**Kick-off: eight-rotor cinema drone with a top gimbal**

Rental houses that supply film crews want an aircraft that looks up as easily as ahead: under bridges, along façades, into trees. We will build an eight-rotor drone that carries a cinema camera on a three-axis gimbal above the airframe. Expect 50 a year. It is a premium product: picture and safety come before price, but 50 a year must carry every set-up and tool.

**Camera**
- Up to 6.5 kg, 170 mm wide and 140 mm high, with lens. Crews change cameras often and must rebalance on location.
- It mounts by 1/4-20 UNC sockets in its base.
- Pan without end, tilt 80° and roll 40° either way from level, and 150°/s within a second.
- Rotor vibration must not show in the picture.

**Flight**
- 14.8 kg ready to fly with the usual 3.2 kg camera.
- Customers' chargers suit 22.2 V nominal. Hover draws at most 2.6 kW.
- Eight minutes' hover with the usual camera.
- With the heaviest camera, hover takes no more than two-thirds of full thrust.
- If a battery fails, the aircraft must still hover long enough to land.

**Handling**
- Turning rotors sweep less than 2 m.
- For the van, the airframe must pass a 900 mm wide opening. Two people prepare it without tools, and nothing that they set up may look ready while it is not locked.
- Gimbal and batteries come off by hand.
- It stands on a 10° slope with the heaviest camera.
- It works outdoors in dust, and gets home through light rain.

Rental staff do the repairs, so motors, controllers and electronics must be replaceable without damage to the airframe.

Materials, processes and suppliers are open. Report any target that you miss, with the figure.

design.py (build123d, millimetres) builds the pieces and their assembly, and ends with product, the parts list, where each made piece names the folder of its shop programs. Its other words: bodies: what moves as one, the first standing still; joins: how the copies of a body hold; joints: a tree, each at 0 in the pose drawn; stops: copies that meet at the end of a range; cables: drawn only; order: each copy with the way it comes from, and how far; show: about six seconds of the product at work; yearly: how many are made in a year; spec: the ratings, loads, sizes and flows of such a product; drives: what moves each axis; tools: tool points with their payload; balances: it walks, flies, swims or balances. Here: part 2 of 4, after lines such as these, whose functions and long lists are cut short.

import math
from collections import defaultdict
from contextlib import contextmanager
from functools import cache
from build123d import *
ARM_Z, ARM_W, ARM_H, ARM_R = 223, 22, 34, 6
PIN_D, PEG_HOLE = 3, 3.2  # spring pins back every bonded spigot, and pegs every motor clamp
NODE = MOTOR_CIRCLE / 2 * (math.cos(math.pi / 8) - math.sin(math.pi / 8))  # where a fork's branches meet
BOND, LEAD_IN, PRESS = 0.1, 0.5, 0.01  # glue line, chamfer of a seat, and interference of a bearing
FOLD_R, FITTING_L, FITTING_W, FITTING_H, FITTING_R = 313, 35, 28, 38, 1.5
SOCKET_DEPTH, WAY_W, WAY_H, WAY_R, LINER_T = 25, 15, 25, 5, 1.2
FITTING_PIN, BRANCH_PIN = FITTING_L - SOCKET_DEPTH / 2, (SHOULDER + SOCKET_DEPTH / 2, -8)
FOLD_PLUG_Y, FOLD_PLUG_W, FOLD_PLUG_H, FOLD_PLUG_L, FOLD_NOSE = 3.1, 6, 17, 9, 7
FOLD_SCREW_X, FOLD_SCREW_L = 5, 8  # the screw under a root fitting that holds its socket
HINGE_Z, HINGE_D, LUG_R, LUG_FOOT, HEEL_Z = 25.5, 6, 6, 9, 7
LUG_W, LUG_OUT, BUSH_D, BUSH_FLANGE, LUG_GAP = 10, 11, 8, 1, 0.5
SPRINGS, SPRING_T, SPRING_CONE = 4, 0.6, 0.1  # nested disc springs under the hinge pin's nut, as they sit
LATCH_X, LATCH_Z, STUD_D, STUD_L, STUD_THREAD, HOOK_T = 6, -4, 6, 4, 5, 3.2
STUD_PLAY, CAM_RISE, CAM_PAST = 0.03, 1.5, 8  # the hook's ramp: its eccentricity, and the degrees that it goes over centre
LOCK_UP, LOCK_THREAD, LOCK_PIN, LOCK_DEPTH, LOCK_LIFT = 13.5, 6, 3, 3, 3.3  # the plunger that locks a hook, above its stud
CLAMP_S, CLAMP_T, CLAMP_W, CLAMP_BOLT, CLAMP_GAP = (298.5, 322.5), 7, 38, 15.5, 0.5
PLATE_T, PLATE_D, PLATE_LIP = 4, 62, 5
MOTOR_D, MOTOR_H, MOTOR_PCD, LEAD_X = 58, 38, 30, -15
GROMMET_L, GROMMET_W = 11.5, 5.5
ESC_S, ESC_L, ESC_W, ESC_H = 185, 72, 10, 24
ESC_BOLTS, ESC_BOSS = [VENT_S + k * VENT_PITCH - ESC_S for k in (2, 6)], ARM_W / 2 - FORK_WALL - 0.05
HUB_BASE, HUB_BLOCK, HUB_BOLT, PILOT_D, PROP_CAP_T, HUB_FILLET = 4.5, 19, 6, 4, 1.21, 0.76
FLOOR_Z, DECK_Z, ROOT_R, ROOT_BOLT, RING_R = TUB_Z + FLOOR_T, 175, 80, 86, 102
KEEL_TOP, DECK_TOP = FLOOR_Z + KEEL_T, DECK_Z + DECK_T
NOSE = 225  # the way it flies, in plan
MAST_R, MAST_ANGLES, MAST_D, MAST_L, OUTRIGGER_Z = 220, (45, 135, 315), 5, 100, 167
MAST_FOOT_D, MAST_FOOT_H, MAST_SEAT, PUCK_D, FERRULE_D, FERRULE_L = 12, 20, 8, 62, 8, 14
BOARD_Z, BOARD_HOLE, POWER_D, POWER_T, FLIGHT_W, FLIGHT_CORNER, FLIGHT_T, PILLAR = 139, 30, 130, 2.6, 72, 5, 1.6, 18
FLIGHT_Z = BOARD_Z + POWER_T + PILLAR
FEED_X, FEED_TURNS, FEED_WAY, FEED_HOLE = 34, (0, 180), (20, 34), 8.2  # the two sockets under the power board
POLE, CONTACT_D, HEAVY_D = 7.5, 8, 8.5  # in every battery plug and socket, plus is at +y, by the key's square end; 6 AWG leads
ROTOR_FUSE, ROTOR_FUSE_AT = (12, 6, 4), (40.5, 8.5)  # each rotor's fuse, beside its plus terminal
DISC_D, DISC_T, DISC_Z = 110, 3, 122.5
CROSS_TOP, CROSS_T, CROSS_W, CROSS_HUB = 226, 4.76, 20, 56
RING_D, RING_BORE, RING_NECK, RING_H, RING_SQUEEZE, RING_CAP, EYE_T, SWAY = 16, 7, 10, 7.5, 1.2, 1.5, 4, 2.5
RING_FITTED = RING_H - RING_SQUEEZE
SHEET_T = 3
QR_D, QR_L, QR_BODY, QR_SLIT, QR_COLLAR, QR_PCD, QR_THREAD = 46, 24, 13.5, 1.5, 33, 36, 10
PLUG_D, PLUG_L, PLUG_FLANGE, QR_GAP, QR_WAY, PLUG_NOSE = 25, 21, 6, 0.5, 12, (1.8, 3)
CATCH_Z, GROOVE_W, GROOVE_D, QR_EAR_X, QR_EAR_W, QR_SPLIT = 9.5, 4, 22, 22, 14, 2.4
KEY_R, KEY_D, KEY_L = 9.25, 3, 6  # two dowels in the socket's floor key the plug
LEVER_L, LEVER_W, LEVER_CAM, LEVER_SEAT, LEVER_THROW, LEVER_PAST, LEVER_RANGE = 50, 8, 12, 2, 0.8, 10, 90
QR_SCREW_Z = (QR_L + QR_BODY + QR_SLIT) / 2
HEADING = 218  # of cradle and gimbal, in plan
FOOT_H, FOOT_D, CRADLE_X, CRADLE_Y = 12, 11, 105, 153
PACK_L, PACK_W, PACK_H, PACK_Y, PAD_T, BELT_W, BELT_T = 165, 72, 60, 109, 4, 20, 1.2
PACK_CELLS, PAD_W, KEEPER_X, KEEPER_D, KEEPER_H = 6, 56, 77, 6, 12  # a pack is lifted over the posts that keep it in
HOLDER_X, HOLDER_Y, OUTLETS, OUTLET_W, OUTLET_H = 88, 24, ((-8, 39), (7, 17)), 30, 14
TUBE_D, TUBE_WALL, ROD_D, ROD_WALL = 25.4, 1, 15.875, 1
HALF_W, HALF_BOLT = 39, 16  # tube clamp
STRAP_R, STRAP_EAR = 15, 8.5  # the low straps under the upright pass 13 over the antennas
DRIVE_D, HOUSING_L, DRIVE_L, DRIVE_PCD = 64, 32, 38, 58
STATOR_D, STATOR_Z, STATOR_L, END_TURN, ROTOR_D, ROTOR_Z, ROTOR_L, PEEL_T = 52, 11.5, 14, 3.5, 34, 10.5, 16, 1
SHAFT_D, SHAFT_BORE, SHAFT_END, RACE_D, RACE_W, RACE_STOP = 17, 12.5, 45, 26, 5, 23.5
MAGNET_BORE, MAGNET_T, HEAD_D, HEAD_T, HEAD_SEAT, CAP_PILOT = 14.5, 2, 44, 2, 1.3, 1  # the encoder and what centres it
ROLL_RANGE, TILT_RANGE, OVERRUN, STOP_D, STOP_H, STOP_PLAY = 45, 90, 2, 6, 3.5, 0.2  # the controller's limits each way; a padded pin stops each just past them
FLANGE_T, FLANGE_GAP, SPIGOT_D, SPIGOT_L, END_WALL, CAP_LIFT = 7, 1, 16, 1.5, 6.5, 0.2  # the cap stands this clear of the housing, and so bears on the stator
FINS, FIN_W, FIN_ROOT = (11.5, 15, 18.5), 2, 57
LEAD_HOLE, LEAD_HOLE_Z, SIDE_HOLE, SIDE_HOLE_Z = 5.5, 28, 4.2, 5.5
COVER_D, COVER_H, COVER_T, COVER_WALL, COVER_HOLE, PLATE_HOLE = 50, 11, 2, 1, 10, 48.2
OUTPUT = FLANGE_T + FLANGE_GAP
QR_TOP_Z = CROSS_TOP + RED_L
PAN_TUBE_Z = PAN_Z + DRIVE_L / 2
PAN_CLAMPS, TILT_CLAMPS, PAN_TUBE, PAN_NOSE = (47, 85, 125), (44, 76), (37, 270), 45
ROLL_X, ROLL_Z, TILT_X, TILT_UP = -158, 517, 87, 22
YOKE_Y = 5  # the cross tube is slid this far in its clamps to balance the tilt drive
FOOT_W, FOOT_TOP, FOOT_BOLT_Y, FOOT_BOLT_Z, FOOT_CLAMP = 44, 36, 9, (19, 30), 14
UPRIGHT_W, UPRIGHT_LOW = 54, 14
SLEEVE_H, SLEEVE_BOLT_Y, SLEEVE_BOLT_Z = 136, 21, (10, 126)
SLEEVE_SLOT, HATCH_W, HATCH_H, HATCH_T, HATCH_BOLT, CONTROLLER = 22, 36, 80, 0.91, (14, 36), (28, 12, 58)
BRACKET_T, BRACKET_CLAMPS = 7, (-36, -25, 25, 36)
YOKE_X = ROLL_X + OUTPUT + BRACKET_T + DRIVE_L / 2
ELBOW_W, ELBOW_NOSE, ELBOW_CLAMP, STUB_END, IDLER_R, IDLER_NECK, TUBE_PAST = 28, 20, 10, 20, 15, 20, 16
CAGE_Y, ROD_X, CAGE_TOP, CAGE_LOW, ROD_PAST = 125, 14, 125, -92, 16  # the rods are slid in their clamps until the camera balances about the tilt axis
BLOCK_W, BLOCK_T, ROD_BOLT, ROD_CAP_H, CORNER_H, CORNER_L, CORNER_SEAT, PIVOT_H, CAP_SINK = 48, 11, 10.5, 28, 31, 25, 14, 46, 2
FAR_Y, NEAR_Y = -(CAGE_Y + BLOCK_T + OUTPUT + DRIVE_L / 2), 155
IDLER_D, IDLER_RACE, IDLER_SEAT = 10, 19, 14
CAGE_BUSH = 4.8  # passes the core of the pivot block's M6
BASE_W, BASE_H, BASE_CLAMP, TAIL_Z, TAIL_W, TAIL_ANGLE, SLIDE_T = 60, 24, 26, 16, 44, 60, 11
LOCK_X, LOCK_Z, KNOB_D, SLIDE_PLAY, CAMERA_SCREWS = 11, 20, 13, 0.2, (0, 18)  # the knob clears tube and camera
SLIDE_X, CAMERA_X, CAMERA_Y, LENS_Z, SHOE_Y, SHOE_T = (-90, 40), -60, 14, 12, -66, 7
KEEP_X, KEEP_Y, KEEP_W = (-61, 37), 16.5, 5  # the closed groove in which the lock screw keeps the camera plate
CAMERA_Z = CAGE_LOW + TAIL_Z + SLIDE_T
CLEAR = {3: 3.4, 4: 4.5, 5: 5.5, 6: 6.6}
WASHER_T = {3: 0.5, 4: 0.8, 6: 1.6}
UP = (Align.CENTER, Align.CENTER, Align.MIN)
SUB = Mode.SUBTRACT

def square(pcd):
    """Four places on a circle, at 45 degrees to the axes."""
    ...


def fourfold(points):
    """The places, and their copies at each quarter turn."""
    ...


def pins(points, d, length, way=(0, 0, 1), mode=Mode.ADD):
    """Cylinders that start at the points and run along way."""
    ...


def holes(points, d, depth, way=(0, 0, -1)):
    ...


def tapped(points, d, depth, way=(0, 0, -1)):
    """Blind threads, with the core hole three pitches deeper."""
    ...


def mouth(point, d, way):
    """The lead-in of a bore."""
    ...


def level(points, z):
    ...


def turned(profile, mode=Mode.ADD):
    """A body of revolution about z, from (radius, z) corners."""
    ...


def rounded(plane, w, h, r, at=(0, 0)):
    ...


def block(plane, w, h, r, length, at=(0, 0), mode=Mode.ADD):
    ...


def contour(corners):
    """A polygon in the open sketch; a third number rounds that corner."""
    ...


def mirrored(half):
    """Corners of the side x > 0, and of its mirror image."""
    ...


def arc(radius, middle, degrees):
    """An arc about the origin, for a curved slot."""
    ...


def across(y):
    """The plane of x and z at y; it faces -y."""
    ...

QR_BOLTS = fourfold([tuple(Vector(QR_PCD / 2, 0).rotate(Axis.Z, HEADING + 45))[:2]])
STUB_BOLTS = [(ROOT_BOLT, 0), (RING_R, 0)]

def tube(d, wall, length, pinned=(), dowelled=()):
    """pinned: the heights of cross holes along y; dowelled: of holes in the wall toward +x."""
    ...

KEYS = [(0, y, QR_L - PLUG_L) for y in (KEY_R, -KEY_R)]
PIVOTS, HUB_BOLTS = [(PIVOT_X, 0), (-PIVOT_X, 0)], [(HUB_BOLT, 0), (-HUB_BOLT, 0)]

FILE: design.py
# ---------------------------------------------------------------- gimbal drives: the output faces -z
DRIVE_BOLTS, RACE_SEAT = square(DRIVE_PCD), RACE_D - PRESS
STOP_ARCS = {"roll": (90, ROLL_RANGE), "tilt": (270, TILT_RANGE)}  # the middle of each one's groove in the housing, and its range each way
STOP_HOLES = {"roll": (0, QR_PCD / 2), "tilt": square(QR_PCD)[3]}  # and the place of its pin in the shaft's flange
STOP_DEPTH, FLANGE_HOLES = STOP_H - FLANGE_GAP + 0.5, square(QR_PCD) + [STOP_HOLES["roll"]]
COVER_BORE, COVER_ROOF, HEAD_BORE, MAGNET_SEAT = COVER_D - 2 * COVER_WALL, COVER_H - 1.5, HEAD_D + 0.06, MAGNET_BORE - 0.03


@cache
def make_drive_housing():
    r, seat, race = DRIVE_D / 2, STATOR_D / 2, RACE_SEAT / 2
    fins = [p for z in FINS for p in ((r, z), (FIN_ROOT / 2, z), (FIN_ROOT / 2, z + FIN_W), (r, z + FIN_W))]
    with BuildPart() as housing:
        turned([(race + 0.3, 0), (r, 0), *fins, (r, HOUSING_L), (seat + 0.4, HOUSING_L), (seat, HOUSING_L - 0.4), (seat, STATOR_Z), (seat - 2, STATOR_Z),
                (seat - 2, END_WALL), (RACE_STOP / 2, END_WALL), (RACE_STOP / 2, RACE_W), (race, RACE_W), (race, 0.3)])
        tapped(level(DRIVE_BOLTS, 0), 3, 6.5, (0, 0, 1))
        tapped(level(DRIVE_BOLTS, HOUSING_L), 3, 6.5)
        holes([(r, 0, LEAD_HOLE_Z)], LEAD_HOLE, 8, (-1, 0, 0))
        with BuildSketch():
            for middle, reach in STOP_ARCS.values():
                SlotArc(arc(QR_PCD / 2, middle, 2 * (reach + OVERRUN - math.degrees(2 * STOP_PLAY / QR_PCD))), STOP_D + 2 * STOP_PLAY)
        extrude(amount=STOP_DEPTH, mode=SUB)
    return housing.part


CAP_RIM, PILOT_TOP = 1.5, DRIVE_L + SHEET_T + CAP_PILOT


@cache
def make_drive_cap():
    """One spigot centres it in the housing and presses on the stator, with a notch for the leads; the other passes the link's plate, and centres the encoder's cover."""
    r, step, race, low, pilot = DRIVE_D / 2, STATOR_D / 2 - 0.02, RACE_SEAT / 2, STATOR_Z + STATOR_L, COVER_BORE / 2 - 0.02
    with BuildPart() as cap:
        turned([(RACE_STOP / 2, HOUSING_L), (step - CAP_RIM, HOUSING_L), (step - CAP_RIM, low), (step - 0.3, low), (step, low + 0.3), (step, HOUSING_L + CAP_LIFT), (r, HOUSING_L + CAP_LIFT), (r, DRIVE_L),
                (pilot, DRIVE_L), (pilot, PILOT_TOP - 0.3), (pilot - 0.3, PILOT_TOP), (pilot - CAP_RIM, PILOT_TOP), (pilot - CAP_RIM, DRIVE_L), (race + 0.3, DRIVE_L),
                (race, DRIVE_L - 0.3), (race, DRIVE_L - RACE_W), (RACE_STOP / 2, DRIVE_L - RACE_W)])
        holes(level(DRIVE_BOLTS, DRIVE_L), CLEAR[3], DRIVE_L - HOUSING_L)
        with Locations((STATOR_D / 2, 0, low)):
            Box(6, LEAD_HOLE, LEAD_HOLE_Z + LEAD_HOLE / 2 - low, align=UP, mode=SUB)
    return cap.part


@cache
def make_drive_shaft():
    r, bore, pilot, seat, tip = SHAFT_D / 2, SHAFT_BORE / 2, SPIGOT_D / 2 - 0.02, MAGNET_SEAT / 2, SHAFT_END + MAGNET_T
    with BuildPart() as shaft:
        turned([(bore, -OUTPUT - SPIGOT_L), (pilot - 0.3, -OUTPUT - SPIGOT_L), (pilot, 0.3 - OUTPUT - SPIGOT_L), (pilot, -OUTPUT), (QR_D / 2, -OUTPUT), (QR_D / 2, -FLANGE_GAP),
                (r + 1.4, -FLANGE_GAP), (r + 1.4, 0), (r, 0), (r, DRIVE_L - 1.5), (r - 0.7, DRIVE_L - 1.5), (r - 0.7, DRIVE_L), (r, DRIVE_L),
                (r, SHAFT_END - 0.7), (r - 0.7, SHAFT_END), (seat, SHAFT_END), (seat, tip - 0.3), (seat - 0.3, tip), (bore, tip)])  # a spigot centres the magnet
        holes(level(FLANGE_HOLES, -FLANGE_GAP), 3, FLANGE_T)
    return shaft.part


@cache
def make_rotor_spacer():
    return tube(SHAFT_D + 2.8, 1.35, ROTOR_Z - RACE_W)


@cache
def make_drive_cover():
    """A recess in its roof centres the encoder's head."""
    r, inner, seat = COVER_D / 2, COVER_BORE / 2, HEAD_BORE / 2
    with BuildPart() as cover:
        turned([(inner, 0), (DRIVE_D / 2, 0), (DRIVE_D / 2, COVER_T), (r, COVER_T), (r, COVER_H - 1), (r - 1, COVER_H), (COVER_HOLE / 2, COVER_H),
                (COVER_HOLE / 2, COVER_ROOF), (seat, COVER_ROOF), (seat, COVER_ROOF - HEAD_SEAT), (inner, COVER_ROOF - HEAD_SEAT)])
        holes(level(DRIVE_BOLTS, COVER_T), CLEAR[3], COVER_T)
        holes([(r + 1, 0, SIDE_HOLE_Z)], SIDE_HOLE, 4, (-1, 0, 0))
    return cover.part


# ---------------------------------------------------------------- gimbal links
def clamp_bolts(stations):
    return [(x, y) for x in stations for y in (HALF_BOLT, -HALF_BOLT)]


def link_plate(length, width, bolts, windows=(), nose=0):
    """A plate that holds a drive at the origin and runs along +x."""
    r = DRIVE_D / 2 + 2
    with BuildPart() as plate:
        with BuildSketch() as outline:
            Circle(r)
            with Locations((length / 2, 0)):
                RectangleRounded(length, width, 5)
            fillet([v for v in outline.vertices() if abs(math.hypot(v.X, v.Y) - r) < 0.01 and v.X > 0], 20)
            if nose:
                add(contour([(-20, 27), (-nose - 6, 4, 5), (-nose - 6, -4, 5), (-20, -27)]))
            Circle(PLATE_HOLE / 2, mode=SUB)
            for x, size in windows:
                with Locations((x, 0)):
                    SlotOverall(size, 14, mode=SUB)
        extrude(amount=SHEET_T)
        holes(level(DRIVE_BOLTS + bolts, SHEET_T), CLEAR[3], SHEET_T)
    return plate.part


PAN_BOLTS, TILT_BOLTS = clamp_bolts(PAN_CLAMPS) + [(-PAN_NOSE, 0)], clamp_bolts(TILT_CLAMPS)
UPRIGHT_H = ROLL_Z - PAN_TUBE_Z
FOOT_BOLTS = [(UPRIGHT_H - z, y) for z in FOOT_BOLT_Z for y in (FOOT_BOLT_Y, -FOOT_BOLT_Y)]
SLEEVE_BOLTS = [(UPRIGHT_H - FOOT_TOP - z, y) for z in SLEEVE_BOLT_Z for y in (SLEEVE_BOLT_Y, -SLEEVE_BOLT_Y)]


@cache
def make_pan_plate():
    return link_plate(PAN_CLAMPS[-1] + 10, HALF_W + 5, PAN_BOLTS, [((a + b) / 2, 26) for a, b in zip(PAN_CLAMPS, PAN_CLAMPS[1:])], PAN_NOSE)


@cache
def make_tilt_plate():
    return link_plate(TILT_CLAMPS[-1] + 8, HALF_W + 5, TILT_BOLTS)


@cache
def make_upright_plate():
    return link_plate(UPRIGHT_H - UPRIGHT_LOW, UPRIGHT_W, FOOT_BOLTS + SLEEVE_BOLTS)


@cache
def make_tube_clamp():
    """Half a clamp, lying flat: the tube's axis is z, its back is toward +y."""
    with BuildPart() as half:
        with BuildSketch():
            add(contour(mirrored([(HALF_W / 2, CLAMP_GAP), (HALF_W / 2, DRIVE_L / 2, 1)])))
            Circle(TUBE_D / 2, mode=SUB)
        extrude(amount=CLAMP_T / 2, both=True)
        holes([(x, DRIVE_L / 2, 0) for x in (HALF_BOLT, -HALF_BOLT)], CLEAR[3], DRIVE_L / 2, (0, -1, 0))
    return half.part


@cache
def make_foot_strap():
    """Lies flat, as the tube clamp does."""
    with BuildPart() as strap:
        with BuildSketch() as outline:
            Circle(STRAP_R)
            RectangleRounded(HALF_W, 2 * STRAP_EAR, 1)
            fillet([v for v in outline.vertices() if abs(math.hypot(v.X, v.Y) - STRAP_R) < 0.01], 1.6)
            split(bisect_by=across(CLAMP_GAP), keep=Keep.BOTTOM)
            Circle(TUBE_D / 2, mode=SUB)
        extrude(amount=CLAMP_T / 2, both=True)
        holes([(x, STRAP_EAR, 0) for x in (HALF_BOLT, -HALF_BOLT)], CLEAR[3], STRAP_EAR, (0, -1, 0))
    return strap.part


@cache
def make_upright_foot():
    """Sits on the pan tube, which lies along x."""
    with BuildPart() as foot:
        with BuildSketch(Plane.YZ):
            add(contour(mirrored([(FOOT_W / 2, CLAMP_GAP), (FOOT_W / 2, FOOT_TOP)])))
            Circle(TUBE_D / 2, mode=SUB)
        extrude(amount=DRIVE_L / 2, both=True)
        block(Plane.XY.offset(17), 17, FOOT_W - 6, 5, FOOT_TOP, mode=SUB)
        tapped(level(clamp_bolts((FOOT_CLAMP, -FOOT_CLAMP)), CLAMP_GAP), 3, 8, (0, 0, 1))
        holes([(DRIVE_L / 2, y, z) for z in FOOT_BOLT_Z for y in (FOOT_BOLT_Y, -FOOT_BOLT_Y)], 3, DRIVE_L, (-1, 0, 0))
    return foot.part


HATCH_BOLTS = [(a * HATCH_BOLT[0], b * HATCH_BOLT[1]) for a in (1, -1) for b in (1, -1)]
HATCH_Y = 1 - UPRIGHT_W / 2


@cache
def make_upright_sleeve():
    """The box between the upright's plates; the gimbal's controller goes in through its far side."""
    with BuildPart() as sleeve:
        block(Plane.XY, DRIVE_L, UPRIGHT_W - 2, 3, SLEEVE_H)
        block(Plane.XY, DRIVE_L - 4, UPRIGHT_W - 6, 1, SLEEVE_H, mode=SUB)
        screws = [(DRIVE_L / 2, y, z) for z in SLEEVE_BOLT_Z for y in (SLEEVE_BOLT_Y, -SLEEVE_BOLT_Y)]
        pins([(x - 1, y, z) for x, y, z in screws], 7, DRIVE_L - 2, (-1, 0, 0))
        holes(screws, 2.3, DRIVE_L, (-1, 0, 0))
        with BuildSketch(Plane.XZ):
            with Locations((0, SLEEVE_SLOT), (0, SLEEVE_H - SLEEVE_SLOT)):
                SlotOverall(24, 9)
        extrude(amount=UPRIGHT_W, both=True, mode=SUB)
        block(across(HATCH_Y + 2), CONTROLLER[0] + 2, CONTROLLER[2] + 4, 2, 2, (0, SLEEVE_H / 2), SUB)
        pins([(x, HATCH_Y + 1, z + SLEEVE_H / 2) for x, z in HATCH_BOLTS], 7, 9, (0, 1, 0))
        holes([(x, HATCH_Y, z + SLEEVE_H / 2) for x, z in HATCH_BOLTS], 2.3, 10, (0, 1, 0))
    return sleeve.part


@cache
def make_upright_hatch():
    """Carries and cools the controller, which is plugged in outside the sleeve."""
    with BuildPart() as hatch:
        block(Plane.XY, HATCH_W, HATCH_H, 3, HATCH_T)
        holes(level(HATCH_BOLTS, HATCH_T), 3.2, HATCH_T)
    return hatch.part


BRACKET_BOLTS = [(y, x) for x, y in clamp_bolts(BRACKET_CLAMPS)]


@cache
def make_roll_bracket():
    with BuildPart() as bracket:
        block(Plane.XY, HALF_W + 3, 2 * BRACKET_CLAMPS[-1] + 12, 5, BRACKET_T)
        holes([(0, 0, BRACKET_T)], SPIGOT_D, BRACKET_T)
        holes(level(square(QR_PCD), BRACKET_T), CLEAR[3], BRACKET_T)
        holes(level(BRACKET_BOLTS, BRACKET_T), 3, BRACKET_T)
    return bracket.part


SPIGOT_TUBE, SPIGOT_BORE = TUBE_D - 2 * TUBE_WALL - 2 * BOND, 20
ELBOW_BOLTS = [(CLAMP_GAP, y, z) for y in (HALF_BOLT, -HALF_BOLT) for z in (ELBOW_CLAMP, -ELBOW_CLAMP)]


@cache
def make_yoke_elbow():
    """The cross tube lies along z; the side tube is bonded on the spigot along +x. Pins clock it on both."""
    with BuildPart() as elbow:
        with BuildSketch():
            half = [(CLAMP_GAP, HALF_W / 2), (13, HALF_W / 2, 3), (ELBOW_NOSE, 13.5)]
            add(contour(half + [(c[0], -c[1], *c[2:]) for c in half[::-1]]))
            Circle(TUBE_D / 2, mode=SUB)
        extrude(amount=ELBOW_W / 2, both=True)
        pins([(ELBOW_NOSE, 0, 0)], SPIGOT_TUBE, STUB_END, (1, 0, 0))
        chamfer(elbow.faces().sort_by(Axis.X)[-1].edges(), LEAD_IN)
        holes([(ELBOW_NOSE + STUB_END, 0, 0)], SPIGOT_BORE, STUB_END + 3, (-1, 0, 0))
        holes([(ELBOW_NOSE, 0, 0)], PIN_D, ELBOW_NOSE, (-1, 0, 0))
        holes([(ELBOW_NOSE + STUB_END / 2, 0, TUBE_D / 2)], PIN_D, TUBE_D)
        tapped(ELBOW_BOLTS, 3, 7, (1, 0, 0))
    return elbow.part


@cache
def make_idler_housing():
    """The tilt axis is z, outward; the side tube is bonded on the spigot along +x."""
    with BuildPart() as housing:
        with BuildSketch():
            Circle(IDLER_R)
            Rectangle(IDLER_NECK, 2 * IDLER_R, align=(Align.MIN, Align.CENTER))
        extrude(amount=ELBOW_W / 2, both=True)
        pins([(IDLER_NECK, 0, 0)], SPIGOT_TUBE, STUB_END, (1, 0, 0))
        chamfer(housing.faces().sort_by(Axis.X)[-1].edges(), LEAD_IN)
        holes([(IDLER_NECK + STUB_END, 0, 0)], SPIGOT_BORE, STUB_END + 3, (-1, 0, 0))
        holes([(IDLER_NECK + STUB_END / 2, 0, TUBE_D / 2)], PIN_D, TUBE_D)
        holes([(0, 0, ELBOW_W / 2)], IDLER_RACE - PRESS, IDLER_SEAT)
        mouth((0, 0, ELBOW_W / 2), IDLER_RACE - PRESS, (0, 0, -1))
        holes([(0, 0, ELBOW_W / 2)], 17, ELBOW_W)
    return housing.part


IDLER_L = NEAR_Y + ELBOW_W / 2 - IDLER_SEAT - CAGE_Y - BLOCK_T


@cache
def make_idler_sleeve():
    r, pilot = IDLER_D / 2, SPIGOT_D / 2 - 0.02
    with BuildPart() as sleeve:
        turned([(3.1, -2), (pilot, -2), (pilot, 3), (r + 1.4, 4.6), (r + 1.4, IDLER_L), (r, IDLER_L), (r, IDLER_L + 4.6), (r - 0.3, IDLER_L + 4.9), (3.1, IDLER_L + 4.9)])
    return sleeve.part


YOKE_SPAN = NEAR_Y - FAR_Y + 2 * TUBE_PAST
NEAR_TUBE = TILT_X - IDLER_NECK - YOKE_X - ELBOW_NOSE
FAR_TUBE = TILT_X - DRIVE_D / 2 - 6 - YOKE_X - ELBOW_NOSE
CAGE_TUBE = 2 * (CAGE_Y - CORNER_L + CORNER_SEAT)
ROD_L = CAGE_TOP - CAGE_LOW + 2 * ROD_PAST
CROSS_PINS, NEAR_PINS, FAR_PINS = (TUBE_PAST, YOKE_SPAN - TUBE_PAST), (STUB_END / 2, NEAR_TUBE - STUB_END / 2), (FAR_TUBE - STUB_END / 2,)
CAGE_PINS = CORNER_SEAT / 2, CAGE_TUBE - CORNER_SEAT / 2


@cache
def make_pan_tube():
    return tube(TUBE_D, TUBE_WALL, PAN_TUBE[1] - PAN_TUBE[0])


@cache
def make_cross_tube():
    return tube(TUBE_D, TUBE_WALL, YOKE_SPAN, dowelled=CROSS_PINS)


@cache
def make_idler_tube():
    return tube(TUBE_D, TUBE_WALL, NEAR_TUBE, NEAR_PINS)


@cache
def make_motor_tube():
    return tube(TUBE_D, TUBE_WALL, FAR_TUBE, FAR_PINS)


@cache
def make_cage_tube():
    return tube(TUBE_D, TUBE_WALL, CAGE_TUBE, CAGE_PINS)


@cache
def make_cage_rod():
    return tube(ROD_D, ROD_WALL, ROD_L)


def rod_block(half, height):
    """A block behind y = 0 with half a seat for each of two of the cage's rods, which lie along z."""
    with BuildSketch() as outline:
        add(contour(mirrored([(BLOCK_W / 2, CLAMP_GAP), *half])))
        with Locations((ROD_X, 0), (-ROD_X, 0)):
            Circle(ROD_D / 2, mode=SUB)
    extrude(outline.sketch, height / 2, both=True)


ROD_BOLTS = [(0, CLAMP_GAP, z) for z in (ROD_BOLT, -ROD_BOLT)]
PIVOT_BOLTS = [(0, CLAMP_GAP, z) for z in (QR_PCD / 2, -QR_PCD / 2)]


@cache
def make_rod_cap():
    with BuildPart() as cap:
        rod_block([(BLOCK_W / 2, BLOCK_T, 9)], ROD_CAP_H)
        holes(ROD_BOLTS, CLEAR[3], BLOCK_T, (0, 1, 0))
        holes([(x, BLOCK_T, z) for x, _, z in ROD_BOLTS], 6, CAP_SINK, (0, -1, 0))
        holes([(0, CLAMP_GAP, 0)], CAGE_BUSH, BLOCK_T, (0, 1, 0))
    return cap.part


@cache
def make_corner_block():
    with BuildPart() as corner:
        rod_block([(BLOCK_W / 2, 7, 4), (CORNER_H / 2, 14, 5), (CORNER_H / 2, CORNER_L)], CORNER_H)
        holes([(0, CORNER_L, 0)], TUBE_D + BOND, CORNER_SEAT, (0, -1, 0))
        mouth((0, CORNER_L, 0), TUBE_D + BOND, (0, -1, 0))
        holes(ROD_BOLTS, 3, CORNER_L - CORNER_SEAT, (0, 1, 0))
        holes([(0, CORNER_L - CORNER_SEAT / 2, CORNER_H / 2)], PIN_D, CORNER_H)
    return corner.part


@cache
def make_pivot_block():
    with BuildPart() as pivot:
        rod_block([(BLOCK_W / 2, BLOCK_T, 6)], PIVOT_H)
        holes(ROD_BOLTS, 3, BLOCK_T, (0, 1, 0))
        holes(PIVOT_BOLTS, CLEAR[3], BLOCK_T, (0, 1, 0))
        holes(PIVOT_BOLTS, 6, 3.5, (0, 1, 0))
        holes([(0, CLAMP_GAP, 0)], 6, BLOCK_T, (0, 1, 0))
        holes([(0, BLOCK_T, 0)], SPIGOT_D, 2, (0, -1, 0))
        mouth((0, BLOCK_T, 0), SPIGOT_D, (0, -1, 0))
    return pivot.part


def dovetail(width, low, high):
    lean = (high - low) / math.tan(math.radians(TAIL_ANGLE))
    return mirrored([(width / 2, low), (width / 2 - lean, high)])


BASE_BOLTS = [(x, y, CLAMP_GAP) for y, x in clamp_bolts((BASE_CLAMP, -BASE_CLAMP))]


@cache
def make_camera_base():
    """Sits on the cage's lower tube, which lies along y."""
    with BuildPart() as base:
        with BuildSketch(Plane.XZ):
            add(contour(mirrored([(HALF_W / 2, CLAMP_GAP), (HALF_W / 2, BASE_H)])))
            Circle(TUBE_D / 2, mode=SUB)
        extrude(amount=BASE_W / 2, both=True)
        with BuildSketch(Plane.YZ):
            add(contour(dovetail(TAIL_W, TAIL_Z, BASE_H)))
        extrude(amount=HALF_W, both=True, mode=SUB)
        tapped(BASE_BOLTS, 3, 8, (0, 0, 1))
        holes([(LOCK_X, -BASE_W / 2, LOCK_Z)], 4, 14, (0, 1, 0))
    return base.part


SLIDE_W, SLIDE_SLOT, SLIDE_RECESS, RECESS_W = TAIL_W - SLIDE_PLAY, (SLIDE_X[0] + 12, SLIDE_X[1] - 12), SLIDE_T - 4, 18


@cache
def make_camera_plate():
    with BuildPart() as plate:
        with BuildSketch(Plane.YZ.offset(SLIDE_X[0])):
            lean = 1 / math.tan(math.radians(TAIL_ANGLE))
            add(contour(mirrored([(SLIDE_W / 2 - lean, 0), (SLIDE_W / 2 - lean, 1), (SLIDE_W / 2 - lean * SLIDE_T, SLIDE_T)])))
        extrude(amount=SLIDE_X[1] - SLIDE_X[0])
        with BuildSketch(across(-KEEP_Y)):
            with Locations((sum(KEEP_X) / 2, LOCK_Z - TAIL_Z)):
                SlotOverall(KEEP_X[1] - KEEP_X[0], KEEP_W)
        extrude(amount=SLIDE_W / 2, mode=SUB)
        for width, depth in ((6.6, SLIDE_T), (RECESS_W, SLIDE_RECESS)):  # slot for the two 1/4-20 UNC camera screws and their heads
            with BuildSketch():
                with Locations((sum(SLIDE_SLOT) / 2, 0)):
                    SlotCenterToCenter(SLIDE_SLOT[1] - SLIDE_SLOT[0], width)
            extrude(amount=depth, mode=SUB)
    return plate.part


@cache
def make_top_shoe():
    """Hangs under the cage's upper tube, and takes the steady of a taller camera."""
    with BuildPart() as shoe:
        with BuildSketch():
            with Locations((-7, 0)):
                SlotOverall(58, 16)
            with Locations((-26, 0)):
                SlotOverall(11, 6.6, mode=SUB)
        extrude(amount=SHOE_T)
        holes([(x, 0, SHOE_T) for x in (HALF_BOLT, -HALF_BOLT)], 3, SHOE_T)
    return shoe.part


# ---------------------------------------------------------------- bought parts
@cache
def screw(kind, d, length):
    """Socket cap (ISO4762), button head (ISO7380) or pan-head tapping screw."""
    head, high, key = {("ISO4762", 3): (5.5, 3, 2.5), ("ISO4762", 4): (7, 4, 3), ("ISO7380", 3): (5.7, 1.65, 2), ("ISO7380", 4): (7.6, 2.2, 2.5),
                       ("ISO7380", 6): (10.5, 3.3, 4), ("TAPPING", 2.9): (5.5, 2.4, 1.8)}[kind, d]
    crown = {"ISO4762": [(head / 2, high - 0.3), (head / 2 - 0.3, high)], "TAPPING": [(head / 2, 1.4), (1.8, high)],
             "ISO7380": [(head / 2, 0.15 * high), (0.4 * head, 0.6 * high), (0.24 * head, high)]}[kind]
    tip = [(0.3, -length), (d / 2, 2.3 - length)] if kind == "TAPPING" else [(0.38 * d, -length), (d / 2, 0.12 * d - length)]
    with BuildPart() as piece:
        turned([(0, -length), *tip, (d / 2, 0), (head / 2, 0), *crown, (0, high)])
        with BuildSketch(Plane.XY.offset(high)):
            RegularPolygon(key / 2, 6, major_radius=False)
        extrude(amount=-0.55 * high, mode=SUB)
    return piece.part


@cache
def lock_nut(d):
    flats, hexagon, high = {3: (5.5, 2.4, 4), 4: (7, 3.2, 5), 5: (8, 4.7, 6.2)}[d]
    with BuildPart() as nut:
        with BuildSketch():
            RegularPolygon(flats / 2, 6, major_radius=False)
        extrude(amount=hexagon)
        Cylinder(0.46 * flats, high, align=UP)
        holes([(0, 0, high)], d, high)
    return nut.part


@cache
def ring(bore, outside, high, z=0):
    with BuildPart() as piece:
        turned([(bore / 2, z), (outside / 2, z), (outside / 2, z + high), (bore / 2, z + high)])
    return piece.part


@cache
def inner_ring(bore, outside, width):
    return ring(bore, bore + 0.32 * (outside - bore), width)


@cache
def outer_ring(bore, outside, width):
    """With its balls and shields."""
    inside, land = bore / 2 + 0.16 * (outside - bore) + 0.05, outside / 2 - 0.16 * (outside - bore)
    with BuildPart() as piece:
        turned([(inside, 0.3), (land, 0.3), (land, 0), (outside / 2, 0), (outside / 2, width), (land, width), (land, width - 0.3), (inside, width - 0.3)])
    return piece.part


@cache
def make_isolator_ring():
    """Drawn as it sits, from the face of the leg's foot and a little into what it presses on; its neck lies in the foot."""
    r, neck, deep, high = RING_BORE / 2, RING_NECK / 2, 0.1 - EYE_T / 2, RING_FITTED + 0.3
    with BuildPart() as piece:
        turned([(r, deep), (neck, deep), (neck, 0), (RING_D / 2, 0), (RING_D / 2, high), (r, high)])
    return piece.part


@cache
def pin(length, bore=0.0):
    """A dowel, or with a bore a coiled spring pin."""
    r, inner = PIN_D / 2, bore / 2
    with BuildPart() as piece:
        turned([(inner, 0), (r - 0.25, 0), (r, 0.5), (r, length - 0.5), (r - 0.25, length), (inner, length)])
    return piece.part


MOTOR_RACES, MOTOR_TEETH = (2, 26), 18


@cache
def make_motor_base():
    r = MOTOR_D / 2
    with BuildPart() as base:
        turned([(6.5, 0), (r, 0), (r, 12), (r - 2, 12), (r - 2, 3), (8.5, 3), (8.5, 31), (6.5, 31)])
        with Locations((0, 0, 4), (0, 0, 8)):
            with PolarLocations(r, 6, 30):
                Box(12, 23, 2, align=UP, mode=SUB)
        pins(level(square(MOTOR_PCD), 3), 8, 4)
        holes(level(square(MOTOR_PCD), 7), 4, 7)
        block(Plane.XY, 4, 9.5, 1.9, 3, (LEAD_X, 0), SUB)
    return base.part


def wound(root, tip, z, length, teeth, width):
    """Coils on the teeth of a stator."""
    for k in range(teeth):
        block(Plane.YZ.rotated((0, 0, 360 * k / teeth)).offset(root), width, length, 0.4 * width, tip - root, (0, z + length / 2))


@cache
def make_motor_winding():
    with BuildPart() as stator:
        turned([(8.5, 15), (14.5, 15), (14.5, 29), (8.5, 29)])
        wound(13, 23, 12, 20, MOTOR_TEETH, 4.4)
        with Locations((0, 0, 15)):
            with PolarLocations(23.4, MOTOR_TEETH):
                Box(1.4, 6.4, 14, align=UP)
    return stator.part


@cache
def make_motor_bearing():
    return ring(6.04, 13, 5)


@cache
def make_motor_bell():
    r = MOTOR_D / 2
    with BuildPart() as bell:
        turned([(0, 0.6), (4, 0.6), (4, 1.95), (3, 1.95), (3, 31.05), (4, 31.05), (4, 31.6), (10, 31.6), (10, 35.5), (r - 2, 34), (r - 2, 12.6), (r, 12.6), (r, 35),
                (r - 3, MOTOR_H - 1), (12, MOTOR_H), (PILOT_D / 2 - 0.01, MOTOR_H), (PILOT_D / 2 - 0.01, MOTOR_H + 4), (0, MOTOR_H + 4)])
        with BuildSketch(Plane.XY.offset(33)):
            with PolarLocations(19, 6, 30):
                RectangleRounded(11, 13, 4)
        extrude(amount=6, mode=SUB)
        with Locations((0, 0, 15)):
            with PolarLocations(r - 3.1, 24):
                Box(2.6, 5.2, 14, align=UP)  # magnets
        holes(level(HUB_BOLTS, MOTOR_H), 3, 6.4)
    return bell.part


@cache
def make_motor_controller():
    with BuildPart() as esc:
        block(Plane.YZ, ESC_W, ESC_H, 2, ESC_L)
        with Locations(*[(ESC_L / 2, y, z) for y in (ESC_W / 2, -ESC_W / 2) for z in (-9, -5.5, 5.5, 9)]):
            Box(ESC_L - 12, 3, 2, mode=SUB)
        pins([(x, 0, 0) for x in ESC_BOLTS], 7, ESC_BOSS, (0, 1, 0))
        holes([(x, ESC_BOSS, 0) for x in ESC_BOLTS], 3, 6.5, (0, -1, 0))
    return esc.part


@cache
def make_hinge_bush():
    with BuildPart() as bush:
        turned([(HINGE_D / 2, -3.8), (BUSH_D / 2, -3.8), (BUSH_D / 2, 0), (6, 0), (6, BUSH_FLANGE), (HINGE_D / 2, BUSH_FLANGE)])
    return bush.part


@cache
def make_disc_spring():
    with BuildPart() as spring:
        turned([(2.6, SPRING_CONE), (6, 0), (6, SPRING_T), (2.6, SPRING_T + SPRING_CONE)])
    return spring.part


@cache
def make_latch_stud():
    r, shank = (STUD_D - STUD_PLAY) / 2, STUD_THREAD / 2
    with BuildPart() as stud:
        turned([(0, -6), (shank, -6), (shank, 0), (r, 0), (r, STUD_L), (5, STUD_L), (5, STUD_L + 2.5), (4.5, STUD_L + 3), (0, STUD_L + 3)])
        with BuildSketch(Plane.XY.offset(STUD_L + 3)):
            RegularPolygon(1.5, 6, major_radius=False)
        extrude(amount=-2.5, mode=SUB)
    return stud.part


LOCK_HEAD, LOCK_COLLAR = 2, 1 - LOCK_LIFT


@cache
def make_hook_lock():
    """The body of an index plunger; it stands on the hook's outer face."""
    r, bore, low = LOCK_THREAD / 2, LOCK_PIN / 2 + 0.03, 0.1 - HOOK_T
    with BuildPart() as body:
        with BuildSketch():
            RegularPolygon(4, 6, major_radius=False)
        extrude(amount=LOCK_HEAD)
        pins([(0, 0, 0)], 2 * r, -low, (0, 0, -1))
        holes([(0, 0, LOCK_HEAD)], 2 * bore, LOCK_HEAD)
        holes([(0, 0, low)], LOCK_PIN + 1.1, LOCK_COLLAR + LOCK_LIFT - low, (0, 0, 1))
    return body.part


@cache
def make_hook_knob():
    """The plunger's sprung pin; its knob also swings the hook."""
    r, tip = LOCK_PIN / 2, -HOOK_T - LOCK_DEPTH
    with BuildPart() as knob:
        turned([(0, tip), (r - 0.4, tip), (r, tip + 0.4), (r, LOCK_COLLAR - 0.8), (r + 0.5, LOCK_COLLAR - 0.8), (r + 0.5, LOCK_COLLAR), (r, LOCK_COLLAR), (r, LOCK_HEAD),
                (3.5, LOCK_HEAD), (3.5, LOCK_HEAD + 2), (5, LOCK_HEAD + 3.5), (5, LOCK_HEAD + 5.5), (4, LOCK_HEAD + 6.5), (0, LOCK_HEAD + 6.5)])
    return knob.part


def keyed(w, h):
    """A plug's nose: round at one end and square at the other, so that it enters one way only."""
    return contour([(w / 2, -h / 2, 0.5), (w / 2, h / 2, 0.5), (-w / 2, h / 2, 0.45 * h), (-w / 2, -h / 2, 0.45 * h)])


FOLD_FACE = -0.2


@cache
def make_fold_socket():
    """Fills the root fitting's cable way, with a recessed outlet for each rotor; y is up. A screw from below pegs it, and presses it to the roof."""
    with BuildPart() as socket:
        block(Plane.XY.offset(SOCKET_DEPTH - FITTING_L), WAY_W - 2 * BOND, WAY_H - BOND, WAY_R - BOND, FITTING_L - SOCKET_DEPTH + FOLD_FACE, (0, BOND / 2))
        holes([(0, BOND - WAY_H / 2, -FOLD_SCREW_X)], PEG_HOLE, FOLD_SCREW_L - (FITTING_H - WAY_H) / 2 - BOND, (0, 1, 0))
        with BuildSketch(Plane.XY.offset(FOLD_FACE)):
            with Locations((FOLD_PLUG_Y, 0), (-FOLD_PLUG_Y, 0)):
                add(keyed(FOLD_PLUG_H - 1, FOLD_PLUG_W - 1), rotation=90)
        extrude(amount=-FOLD_NOSE, mode=SUB)
    return socket.part


@cache
def make_fold_plug():
    with BuildPart() as plug:
        block(Plane.XY, FOLD_PLUG_W, FOLD_PLUG_H, 2.5, FOLD_PLUG_L)
        with BuildSketch():
            add(keyed(FOLD_PLUG_H - 1, FOLD_PLUG_W - 1), rotation=90)
        extrude(amount=0.5 - FOLD_NOSE)
    return plug.part


@cache
def make_signal_socket():
    r = (QR_WAY - BOND) / 2
    with BuildPart() as socket:
        turned([(0, -CROSS_T - 1), (r, -CROSS_T - 1), (r, 0), (7.5, 0), (7.5, 2), (4, 2), (4, 8), (0, 8)])
    return socket.part


@cache
def make_signal_plug():
    """Slim enough to follow the gimbal out through the quick release."""
    with BuildPart() as plug:
        turned([(4, 2), (5.2, 2), (5.2, 20), (2.5, 26), (0, 26), (0, 8), (4, 8)])
    return plug.part


@cache
def make_lead_grommet():
    """Its flange stands on z = 0."""
    with BuildPart() as grommet:
        for grow, length, mode in ((2, 0.8, Mode.ADD), (0, -PLATE_T, Mode.ADD), (-2, PLATE_T, SUB)):
            with BuildSketch():
                SlotOverall(GROMMET_L + grow, GROMMET_W + grow)
            extrude(amount=length, both=mode == SUB, mode=mode)
    return grommet.part


@cache
def cable_bush(d, length, barb=False, wall=1.0):
    tip = [(d / 2 - wall, -length - 1.2), (d / 2 - 0.3, -length - 1.2), (d / 2 + 0.3, -length)] if barb else [(d / 2 - wall, -length)]
    with BuildPart() as bush:
        turned([*tip, (d / 2, -length), (d / 2, 0), (d / 2 + 1.2, 0), (d / 2 + 1.2, 1), (d / 2 - 0.4, 1.4), (d / 2 - wall, 0.8)])
    return bush.part


@cache
def tube_plug(d, wall):
    r, shank = d / 2, d / 2 - wall
    ribs = [p for z in (-6, -3) for p in ((shank - 0.1, z - 1), (shank + 0.25, z), (shank - 0.1, z + 0.3))]
    with BuildPart() as plug:
        turned([(0, 0), (shank - 1.2, 0), (shank - 1.2, -8), (shank - 0.3, -8), *ribs, (shank - 0.1, 0), (r, 0), (r, 1), (r - 1, 2), (0, 2)])
    return plug.part

@cache
def make_pillar():
    with BuildPart() as pillar:
        with BuildSketch():
            RegularPolygon(2.75, 6, major_radius=False)
        extrude(amount=PILLAR)
        pins([(0, 0, 0)], 3, 6, (0, 0, -1))
        holes([(0, 0, PILLAR)], 3, 7)
    return pillar.part


@cache
def case(length, width, high, r):
    """A bought unit in a rounded box, standing on z = 0."""
    with BuildPart() as piece:
        Box(length, width, high, align=UP)
        fillet(piece.edges(), r)
    return piece.part


@cache
def make_antenna():
    r = PUCK_D / 2
    with BuildPart() as puck:
        with BuildSketch(Plane.XZ):
            with BuildLine():
                Polyline((0, 5), (0, 0), (MAST_D / 2 + 0.05, 0), (MAST_D / 2 + 0.05, -5), (r - 5, -5))
                ThreePointArc((r - 5, -5), (r, -1.5), (r - 4, 2.5))
                RadiusArc((r - 4, 2.5), (0, 5), -150)
            make_face()
        revolve(axis=Axis.Z)
    return puck.part


@cache
def make_aerial():
    with BuildPart() as aerial:
        turned([(0, -7), (3.2, -7), (3.2, 0), (4.5, 0), (4.5, 4), (3, 5), (2.6, 13), (1.5, 14), (0, 14)])
    return aerial.part


LEVER_PIVOT = LEVER_SEAT + LEVER_CAM / 2 + LEVER_THROW * math.cos(math.radians(LEVER_PAST))


@cache
def make_clamp_stud():
    """The cam lever's stud with its cross pin; z = 0 is the face of the collar's ear."""
    with BuildPart() as stud:
        pins([(0, 0, LEVER_PIVOT)], 4, LEVER_PIVOT + QR_EAR_W + 6, (0, 0, -1))
        pins([(0, -LEVER_W / 2, LEVER_PIVOT)], 6, LEVER_W, (0, 1, 0))
    return stud.part


@cache
def make_clamp_lever():
    """Drawn shut, along +x and over centre; swung up, it slackens the collar by 0.65."""
    with BuildPart() as lever:
        with BuildSketch(Plane.XZ.shift_origin((0, 0, LEVER_PIVOT))):
            with PolarLocations(LEVER_THROW, 1, -90 - LEVER_PAST):
                Circle(LEVER_CAM / 2)
            add(contour([(0, -4), (14, -1, 10), (LEVER_L, -1, 1.5), (LEVER_L, 2.5, 1.5), (14, 4, 10), (0, 5)]))
            Circle(3.03, mode=SUB)
        extrude(amount=LEVER_W / 2, both=True)
        with Locations((2.02, 0, LEVER_PIVOT + 2.02)):
            Box(LEVER_CAM, 4.2, LEVER_CAM, align=(Align.MAX, Align.CENTER, Align.MAX), mode=SUB)  # the stud's slot, whose ends are the stops
    return lever.part


@cache
def make_lock_screw():
    """Its tip is the origin."""
    with BuildPart() as knob:
        turned([(0, 0), (2, 0), (2, 16), (4, 16), (4, 20), (KNOB_D / 2, 20), (KNOB_D / 2, 29), (KNOB_D / 2 - 1, 30), (0, 30)])
        with PolarLocations(KNOB_D / 2 + 0.4, 12):
            Cylinder(1, 30, align=UP, mode=SUB)
        with BuildSketch(Plane.XY.offset(30)):
            RegularPolygon(1.5, 6, major_radius=False)
        extrude(amount=-3, mode=SUB)
    return knob.part


@cache
def make_stop_pin():
    with BuildPart() as stop:
        turned([(0, -5), (1.5, -5), (1.5, 0), (STOP_D / 2, 0), (STOP_D / 2, STOP_H - 0.3), (STOP_D / 2 - 0.3, STOP_H), (0, STOP_H)])
        with BuildSketch(Plane.XY.offset(STOP_H)):
            RegularPolygon(1, 6, major_radius=False)
        extrude(amount=-2, mode=SUB)
    return stop.part


@cache
def make_catch():
    """Spring plunger; its nose is the origin."""
    with BuildPart() as plunger:
        turned([(0, 0), (1.4, 0), (1.4, 2), (2.5, 2), (2.5, 13), (4.5, 13), (4.5, 17), (3.5, 18), (0, 18)])
    return plunger.part


@cache
def make_foot():
    with BuildPart() as foot:
        turned([(3.2, 0), (FOOT_D / 2 - 1, 0), (FOOT_D / 2, FOOT_H), (1.6, FOOT_H), (1.6, FOOT_H - 7), (3.2, FOOT_H - 7)])
    return foot.part


@cache
def belt(length, high):
    """A webbing loop in the plane of x and z, round a bundle of that size that stands on z = 0."""
    with BuildPart() as loop:
        block(across(BELT_W / 2), length + 2 * BELT_T, high + 2 * BELT_T, BELT_T + 0.1, BELT_W, (0, high / 2))
        block(across(BELT_W / 2), length, high, 0.1, BELT_W, (0, high / 2), SUB)
    return loop.part


@cache
def make_flight_pack():
    with BuildPart() as pack:
        add(case(PACK_L, PACK_W, PACK_H, 3))
        seams = [(10 - PACK_L / 2, side * (PACK_W / 2 + 0.5), PACK_H * k / PACK_CELLS) for k in range(1, PACK_CELLS) for side in (1, -1)]
        holes(seams, 2, PACK_L - 20, (1, 0, 0))  # the wrap sinks in between the cells
    return pack.part


MATING_X, GRIP_L, NOSE_L, SHROUD = 11, 16, 12, 1.3


@cache
def make_power_socket():
    """On the aircraft's side; its pins stand inside a shroud that no finger enters."""
    with BuildPart() as socket:
        block(Plane.YZ.offset(-10), OUTLET_W, OUTLET_H, 3, 15)
        block(Plane.YZ.offset(5), OUTLET_W + 2, OUTLET_H + 4, 4, MATING_X - 5)
        with BuildSketch(Plane.YZ.offset(MATING_X)):
            add(keyed(OUTLET_W - 2 * SHROUD, OUTLET_H - 2 * SHROUD))
        extrude(amount=-NOSE_L, mode=SUB)
        pins([(MATING_X - NOSE_L, y, 0) for y in (POLE, -POLE)], CONTACT_D, NOSE_L - 3, (1, 0, 0))
    return socket.part


@cache
def make_power_plug():
    """On the battery's side, so its contacts are sunk in its nose."""
    with BuildPart() as plug:
        block(Plane.YZ.offset(MATING_X), OUTLET_W + 2, OUTLET_H + 4, 5, GRIP_L)
        with BuildSketch(Plane.YZ.offset(MATING_X)):
            add(keyed(OUTLET_W - 2 * SHROUD - 0.2, OUTLET_H - 2 * SHROUD - 0.2))
        extrude(amount=0.5 - NOSE_L)
        holes([(MATING_X - NOSE_L, y, 0) for y in (POLE, -POLE)], CONTACT_D, NOSE_L - 2, (1, 0, 0))
    return plug.part


COIL_R = STATOR_D / 2 - 2.5


@cache
def make_drive_stator():
    with BuildPart() as stator:
        turned([(23, STATOR_Z), (STATOR_D / 2 - 0.02, STATOR_Z), (STATOR_D / 2 - 0.02, STATOR_Z + STATOR_L), (23, STATOR_Z + STATOR_L)])
        wound(ROTOR_D / 2 + 0.5, COIL_R, STATOR_Z - END_TURN, STATOR_L + 2 * END_TURN, 12, 8)
    return stator.part


@cache
def make_shaft_nut():
    with BuildPart() as nut:
        turned([(SHAFT_D / 2, 0), (10.5, 0), (12, 1), (12, 5), (SHAFT_D / 2, 5)])
        with PolarLocations(12, 4):
            Box(3, 3, 5, align=UP, mode=SUB)
    return nut.part


@cache
def make_slip_ring_rotor():
    with BuildPart() as rotor:
        turned([(0, 0), (2, 0), (2, 8.05), (COVER_HOLE / 2 - 1, 8.05), (COVER_HOLE / 2 - 1, 16), (0, 16)])
    return rotor.part


@cache
def make_camera_body():
    """The tripod socket is the origin; it looks along +x."""
    axis = LENS_Z - CAMERA_Z
    with BuildPart() as body:
        Box(56, 150, 110, align=UP)
        fillet(body.edges().filter_by(Axis.Z), 12)
        fillet(body.edges().group_by(Axis.Z)[-1], 8)
        loft([rounded(Plane.XY.offset(102), 54, 66, 10), rounded(Plane.XY.offset(120), 44, 40, 8)])
        block(Plane.XY.offset(4), 34, 34, 14, 90, (24, -54))  # hand grip
        pins([(27, 0, axis)], 68, 6, (1, 0, 0))
        holes([(33, 0, axis)], 54, 4, (-1, 0, 0))  # bayonet mount
        holes([(29, 0, axis)], 60, 2, (-1, 0, 0))
        block(Plane.YZ.offset(-28), 76, 56, 3, 1, (8, 55), SUB)  # screen
        for z in (34, 76):
            block(across(76), 24, 34, 4, 2, (0, z))  # socket flaps
        holes([(x, 0, 0) for x in CAMERA_SCREWS], 6.35, 7, (0, 0, 1))
    return body.part


@cache
def make_lens():
    """Stands on its mount."""
    with BuildPart() as lens:
        turned([(0, -6), (30, -6), (30, -4), (27, -4), (27, 0), (33, 0), (33, 4), (42, 8), (42, 14), (44, 14), (44, 24), (42, 24), (42, 29), (47, 32), (47, 46), (45, 46), (45, 50), (49, 52), (49, 72), (47, 72),
                (47, 77), (52, 80), (52, 98), (55, 102), (55, 114), (53, 114), (53, 117), (55, 117), (55, 126),
                (50, 126), (43, 121), (43, 120), (45, 120), (45, 118), (0, 118)])
        pins([(8, -48, 89)], 7, 7, (0, -1, 0))  # focus pin
    return lens.part


@cache
def make_front_glass():
    with BuildPart() as glass:
        with BuildSketch(Plane.XZ):
            with BuildLine():
                Polyline((0, 9), (0, 0), (45, 0), (45, 2), (43, 2))
                RadiusArc((43, 2), (0, 9), -136)
            make_face()
        revolve(axis=Axis.Z)
    return glass.part


@cache
def make_matte_box():
    """Opens toward +z; x is up."""
    with BuildPart() as shade:
        Cylinder(58, 12, align=UP)
        block(Plane.XY.offset(12), 104, 140, 6, 16)
        loft([rounded(Plane.XY.offset(28), 98, 134, 6), rounded(Plane.XY.offset(54), 104, 158, 4)])
        block(Plane.XY.offset(54), 108, 162, 5, 3)
        loft([rounded(Plane.XY.offset(24), 84, 118, 5), rounded(Plane.XY.offset(57), 100, 154, 3)], mode=SUB)
        holes([(0, 0, 12)], 110, 9)
        holes([(0, 0, 3)], 106, 3)
        holes([(0, 0, 14)], 96, 2)
        block(Plane.XY.offset(14), 84, 118, 5, 10, mode=SUB)
        for z, high, wide in ((34, 92, 134), (42, 95, 142), (50, 99, 150)):  # steps against stray light
            block(Plane.XY.offset(z), high, wide, 4, 8, mode=SUB)
    return shade.part


@cache
def make_camera_screw():
    with BuildPart() as piece:
        turned([(0, -9.5), (3.175, -9.5), (3.175, 0), (6.5, 0), (6.5, 5.5), (4.5, 5.5), (4.5, 3.5), (0, 3.5)])  # with its ring folded flat on the head
        with BuildSketch(Plane.XY.offset(3.5)):
            RegularPolygon(2, 6, major_radius=False)
        extrude(amount=-2.5, mode=SUB)
    return piece.part


# ---------------------------------------------------------------- places, bodies and order of assembly
# Screws that end in a tapped metal hole or an insert are set with medium thread locker
PLACES, BODIES, JOINS, JOINTS, STOPS, DRIVES, ORDER = defaultdict(list), defaultdict(list, frame=[]), [], [], [], [], []
OPEN = [ORDER]  # the steps of the product, and of each group that is being built aside


def spot(at, point=(0, 0, 0)):
    return [round(v, 3) for v in (at * Pos(point)).position]


def toward(at, way):
    return [round(v, 5) for v in ((at * Pos(way)).position - at.position).normalized()]


def facing(point, way, x_dir=None):
    """A place whose z looks along way."""
    return Plane(point, x_dir=x_dir, z_dir=way).location


def copy(name, body, at):
    PLACES[name].append(at)
    BODIES[body].append(f"{name}-{len(PLACES[name])}")
    return BODIES[body][-1]


def step(copies, at, way=(0, 0, 1), travel=45, **words):
    OPEN[-1].append({"put": copies, **(words or {"from": toward(at, way), "travel": travel})})


def fit(name, body, places, way=(0, 0, 1), travel=45, on=None, **words):
    """One step: copies that come from way, in their own coordinates. on: (copy, join) that holds them."""
    places = places if isinstance(places, list) else [places]
    copies = [copy(name, body, at) for at in places]
    step(copies, places[0], way, travel, **words)
    JOINS.extend([c, *on] for c in copies if on)
    return copies[0]


def screws(size, body, at, points, way=(0, 0, 1)):
    """Screws whose heads bear at the points and look along way."""
    return fit(size, body, [at * facing(p, way) for p in points], travel=int(size.rpartition("x")[2].partition(".")[0]) + 3)


def nuts(name, body, at, points, way=(0, 0, 1)):
    return fit(name, body, [at * facing(p, way) for p in points], travel=9)


def washered(size, washer, body, at, points, way=(0, 0, 1)):
    """Screws on plain washers, where the heads would sink into plastic."""
    fit(f"Washer M{washer}", body, [at * facing(p, way) for p in points], travel=9)
    screws(size, body, at, [Vector(p) + Vector(way) * WASHER_T[washer] for p in points], way)


def spring_pin(length, body, at, point, way, through):
    """A pin with its middle at the point, driven from way."""
    fit(f"Spring pin 3x{length}", body, at * facing(Vector(point) - Vector(way) * length / 2, way), travel=length + 4, on=(through, "press"))


def bearing(size, outer_body, inner_body, at, way, seat):
    rings = [copy(f"Bearing {size} outer", outer_body, at), copy(f"Bearing {size} inner", inner_body, at)]
    step(rings, at, way, 22)
    JOINS.append([rings[0], seat, "press"])
    return rings[1]


@contextmanager
def aside(name, at, way, travel=60):
    """What is fitted inside is built aside, and then put on as one."""
    OPEN.append([])
    yield
    ORDER.append({"group": name, "steps": OPEN.pop()})
    step(["@" + name], at, way, travel)


def joint(kind, name, on, moves, at, axis=(0, 0, 1), **words):
    JOINTS.append({"name": name, "type": kind, "on": on, "moves": moves, "at": spot(at), "axis": toward(at, axis), **words})


WORLD, FLIP, HALF_TURN = Location(), Rot(180, 0, 0), Rot(0, 0, 180)
ARMS = [Rot(0, 0, 90 * k) for k in range(4)]
FOLDS = [at * Pos(FOLD_R, 0, ARM_Z) for at in ARMS]
BOARDS, AHEAD = Rot(0, 0, NOSE), Rot(0, 0, HEADING)
LOWER_SOCKET, UPPER_SOCKET = Pos(0, 0, DISC_Z) * Rot(0, 0, HEADING - 90) * FLIP, Pos(0, 0, QR_TOP_Z) * Rot(0, 0, 90)
CAGE = AHEAD * Pos(TILT_X, YOKE_Y, ROLL_Z) * Rot(0, -TILT_UP, 0)
SIDEWAYS = (0, -1, 0)


def branch(k, side):
    return ARMS[k] * Pos(NODE, 0, ARM_Z) * Rot(0, 0, 45 * side)


def release(name, at, way):
    """A socket with its dowels and its cam lever. The nut is set so that the lever shuts with 50 N; the collar then holds 10 N m."""
    with aside(f"{name} release", at, way):
        socket = fit("Release socket", "frame", at)
        fit("Key dowel", "frame", [at * Pos(x, y, z - KEY_L / 2) for x, y, z in KEYS], travel=QR_L + 2, on=(socket, "press"))
        ear, body = at * facing((QR_EAR_X, -QR_EAR_W / 2, QR_SCREW_Z), SIDEWAYS, (1, 0, 0)), f"{name} lever"
        stud, washer, lever = unit = [copy("Clamp stud", "frame", ear), copy("Clamp washer", "frame", ear), copy("Clamp lever", body, ear)]
        step(unit, ear, travel=QR_EAR_W + 10)
        fit("Lock nut M4", "frame", ear * Pos(0, 0, -QR_EAR_W) * FLIP, travel=9)
    joint("hinge", body, "frame", body, ear * Pos(0, 0, LEVER_PIVOT), SIDEWAYS, range=[0, LEVER_RANGE], holds_by=[lever, washer])
    STOPS.extend({"joint": body, "at": angle, "between": [lever, stud]} for angle in (0, LEVER_RANGE))
    return socket


def lock_release(at, socket, plug):
    fit("Catch", "frame", at * facing((-GROOVE_D / 2, 0, CATCH_Z), (-1, 0, 0)), travel=16)
    JOINS.append([plug, socket, "clamp"])


# The hub
tub = fit("Hub tub", "frame", WORLD)
fit("Mount disc", "frame", Pos(0, 0, DISC_Z), (0, 0, -1), on=(tub, "glue"))
keel = fit("Keel plate", "frame", Pos(0, 0, FLOOR_Z), travel=65, on=(tub, "glue"))
lower_socket = release("lower", LOWER_SOCKET, (0, 0, 1))
screws("Button screw M3x16", "frame", WORLD, level(QR_BOLTS, KEEL_TOP))
PILLARS = fourfold([(BOARD_HOLE, BOARD_HOLE)])
fit("Insert M3", "frame", [BOARDS * Pos(*p, BOARD_Z) for p in PILLARS], travel=10, on=(tub, "press"))  # the knurled inserts are melted in
roots, stubs, outlets = [], [], []
BUTT = facing((0, 0, 0), (1, 0, 0), (0, 1, 0))
for k, at in enumerate(ARMS):
    with aside(f"stub {k + 1}", at, (0, 0, 1), 80):
        stubs.append(fit("Stub arm", "frame", at, on=(keel, "glue")))
        cover = fit("Stub cover", "frame", at, (0, 1, 0), 10, on=(stubs[k], "glue"))
        roots.append(fit("Root fitting", "frame", FOLDS[k], (1, 0, 0), 30, on=(stubs[k], "glue")))
        JOINS.append([roots[k], cover, "glue"])
        spring_pin(40, "frame", FOLDS[k], (-FITTING_PIN, 0, 0), (0, 0, 1), roots[k])
        outlets.append(fit("Fold socket", "frame", FOLDS[k] * BUTT, travel=14, on=(roots[k], "glue")))  # soft silicone seals its rim; the screw holds it
        screws(f"Button screw M3x{FOLD_SCREW_L}", "frame", FOLDS[k], [(-FOLD_SCREW_X, 0, -FITTING_H / 2)], (0, 0, -1))
screws("Button screw M4x8", "frame", WORLD, level(fourfold(STUB_BOLTS), FLOOR_Z), (0, 0, -1))
RECEIVER = Rot(0, 0, -45) * Pos(98, 18, FLOOR_Z)
fit("Receiver", "frame", RECEIVER, travel=60, on=(tub, "glue"))  # foam tape
deck = fit("Deck plate", "frame", Pos(0, 0, DECK_Z), travel=80)
JOINS.extend([deck, stub, "glue"] for stub in stubs)
screws("Cap screw M4x8", "frame", WORLD, level(fourfold(STUB_BOLTS[:1]), DECK_TOP))
FEEDS = [BOARDS * Rot(0, 0, turn) * facing((FEED_X, 0, BOARD_Z - 10), (1, 0, 0), (0, 0, -1)) for turn in FEED_TURNS]
with aside("power board", WORLD, (0, 0, 1), 75):
    power_board = fit("Power board", "frame", BOARDS * Pos(0, 0, BOARD_Z))
    feeds = [fit("Feed socket", "frame", at, (1, 0, 0), 10, on=(power_board, "solder")) for at in FEEDS]
    fit("Rotor fuse", "frame", [at * Pos(ROTOR_FUSE_AT[0], side * ROTOR_FUSE_AT[1], BOARD_Z + POWER_T) for at in ARMS for side in (1, -1)], travel=10, on=(power_board, "solder"))
fit("Pillar", "frame", [BOARDS * Pos(*p, BOARD_Z + POWER_T) for p in PILLARS], travel=12)
fit("Flight board", "frame", BOARDS * Pos(0, 0, FLIGHT_Z))
screws("Button screw M3x6", "frame", BOARDS, level(PILLARS, FLIGHT_Z + FLIGHT_T))

# The forks
bells = {}
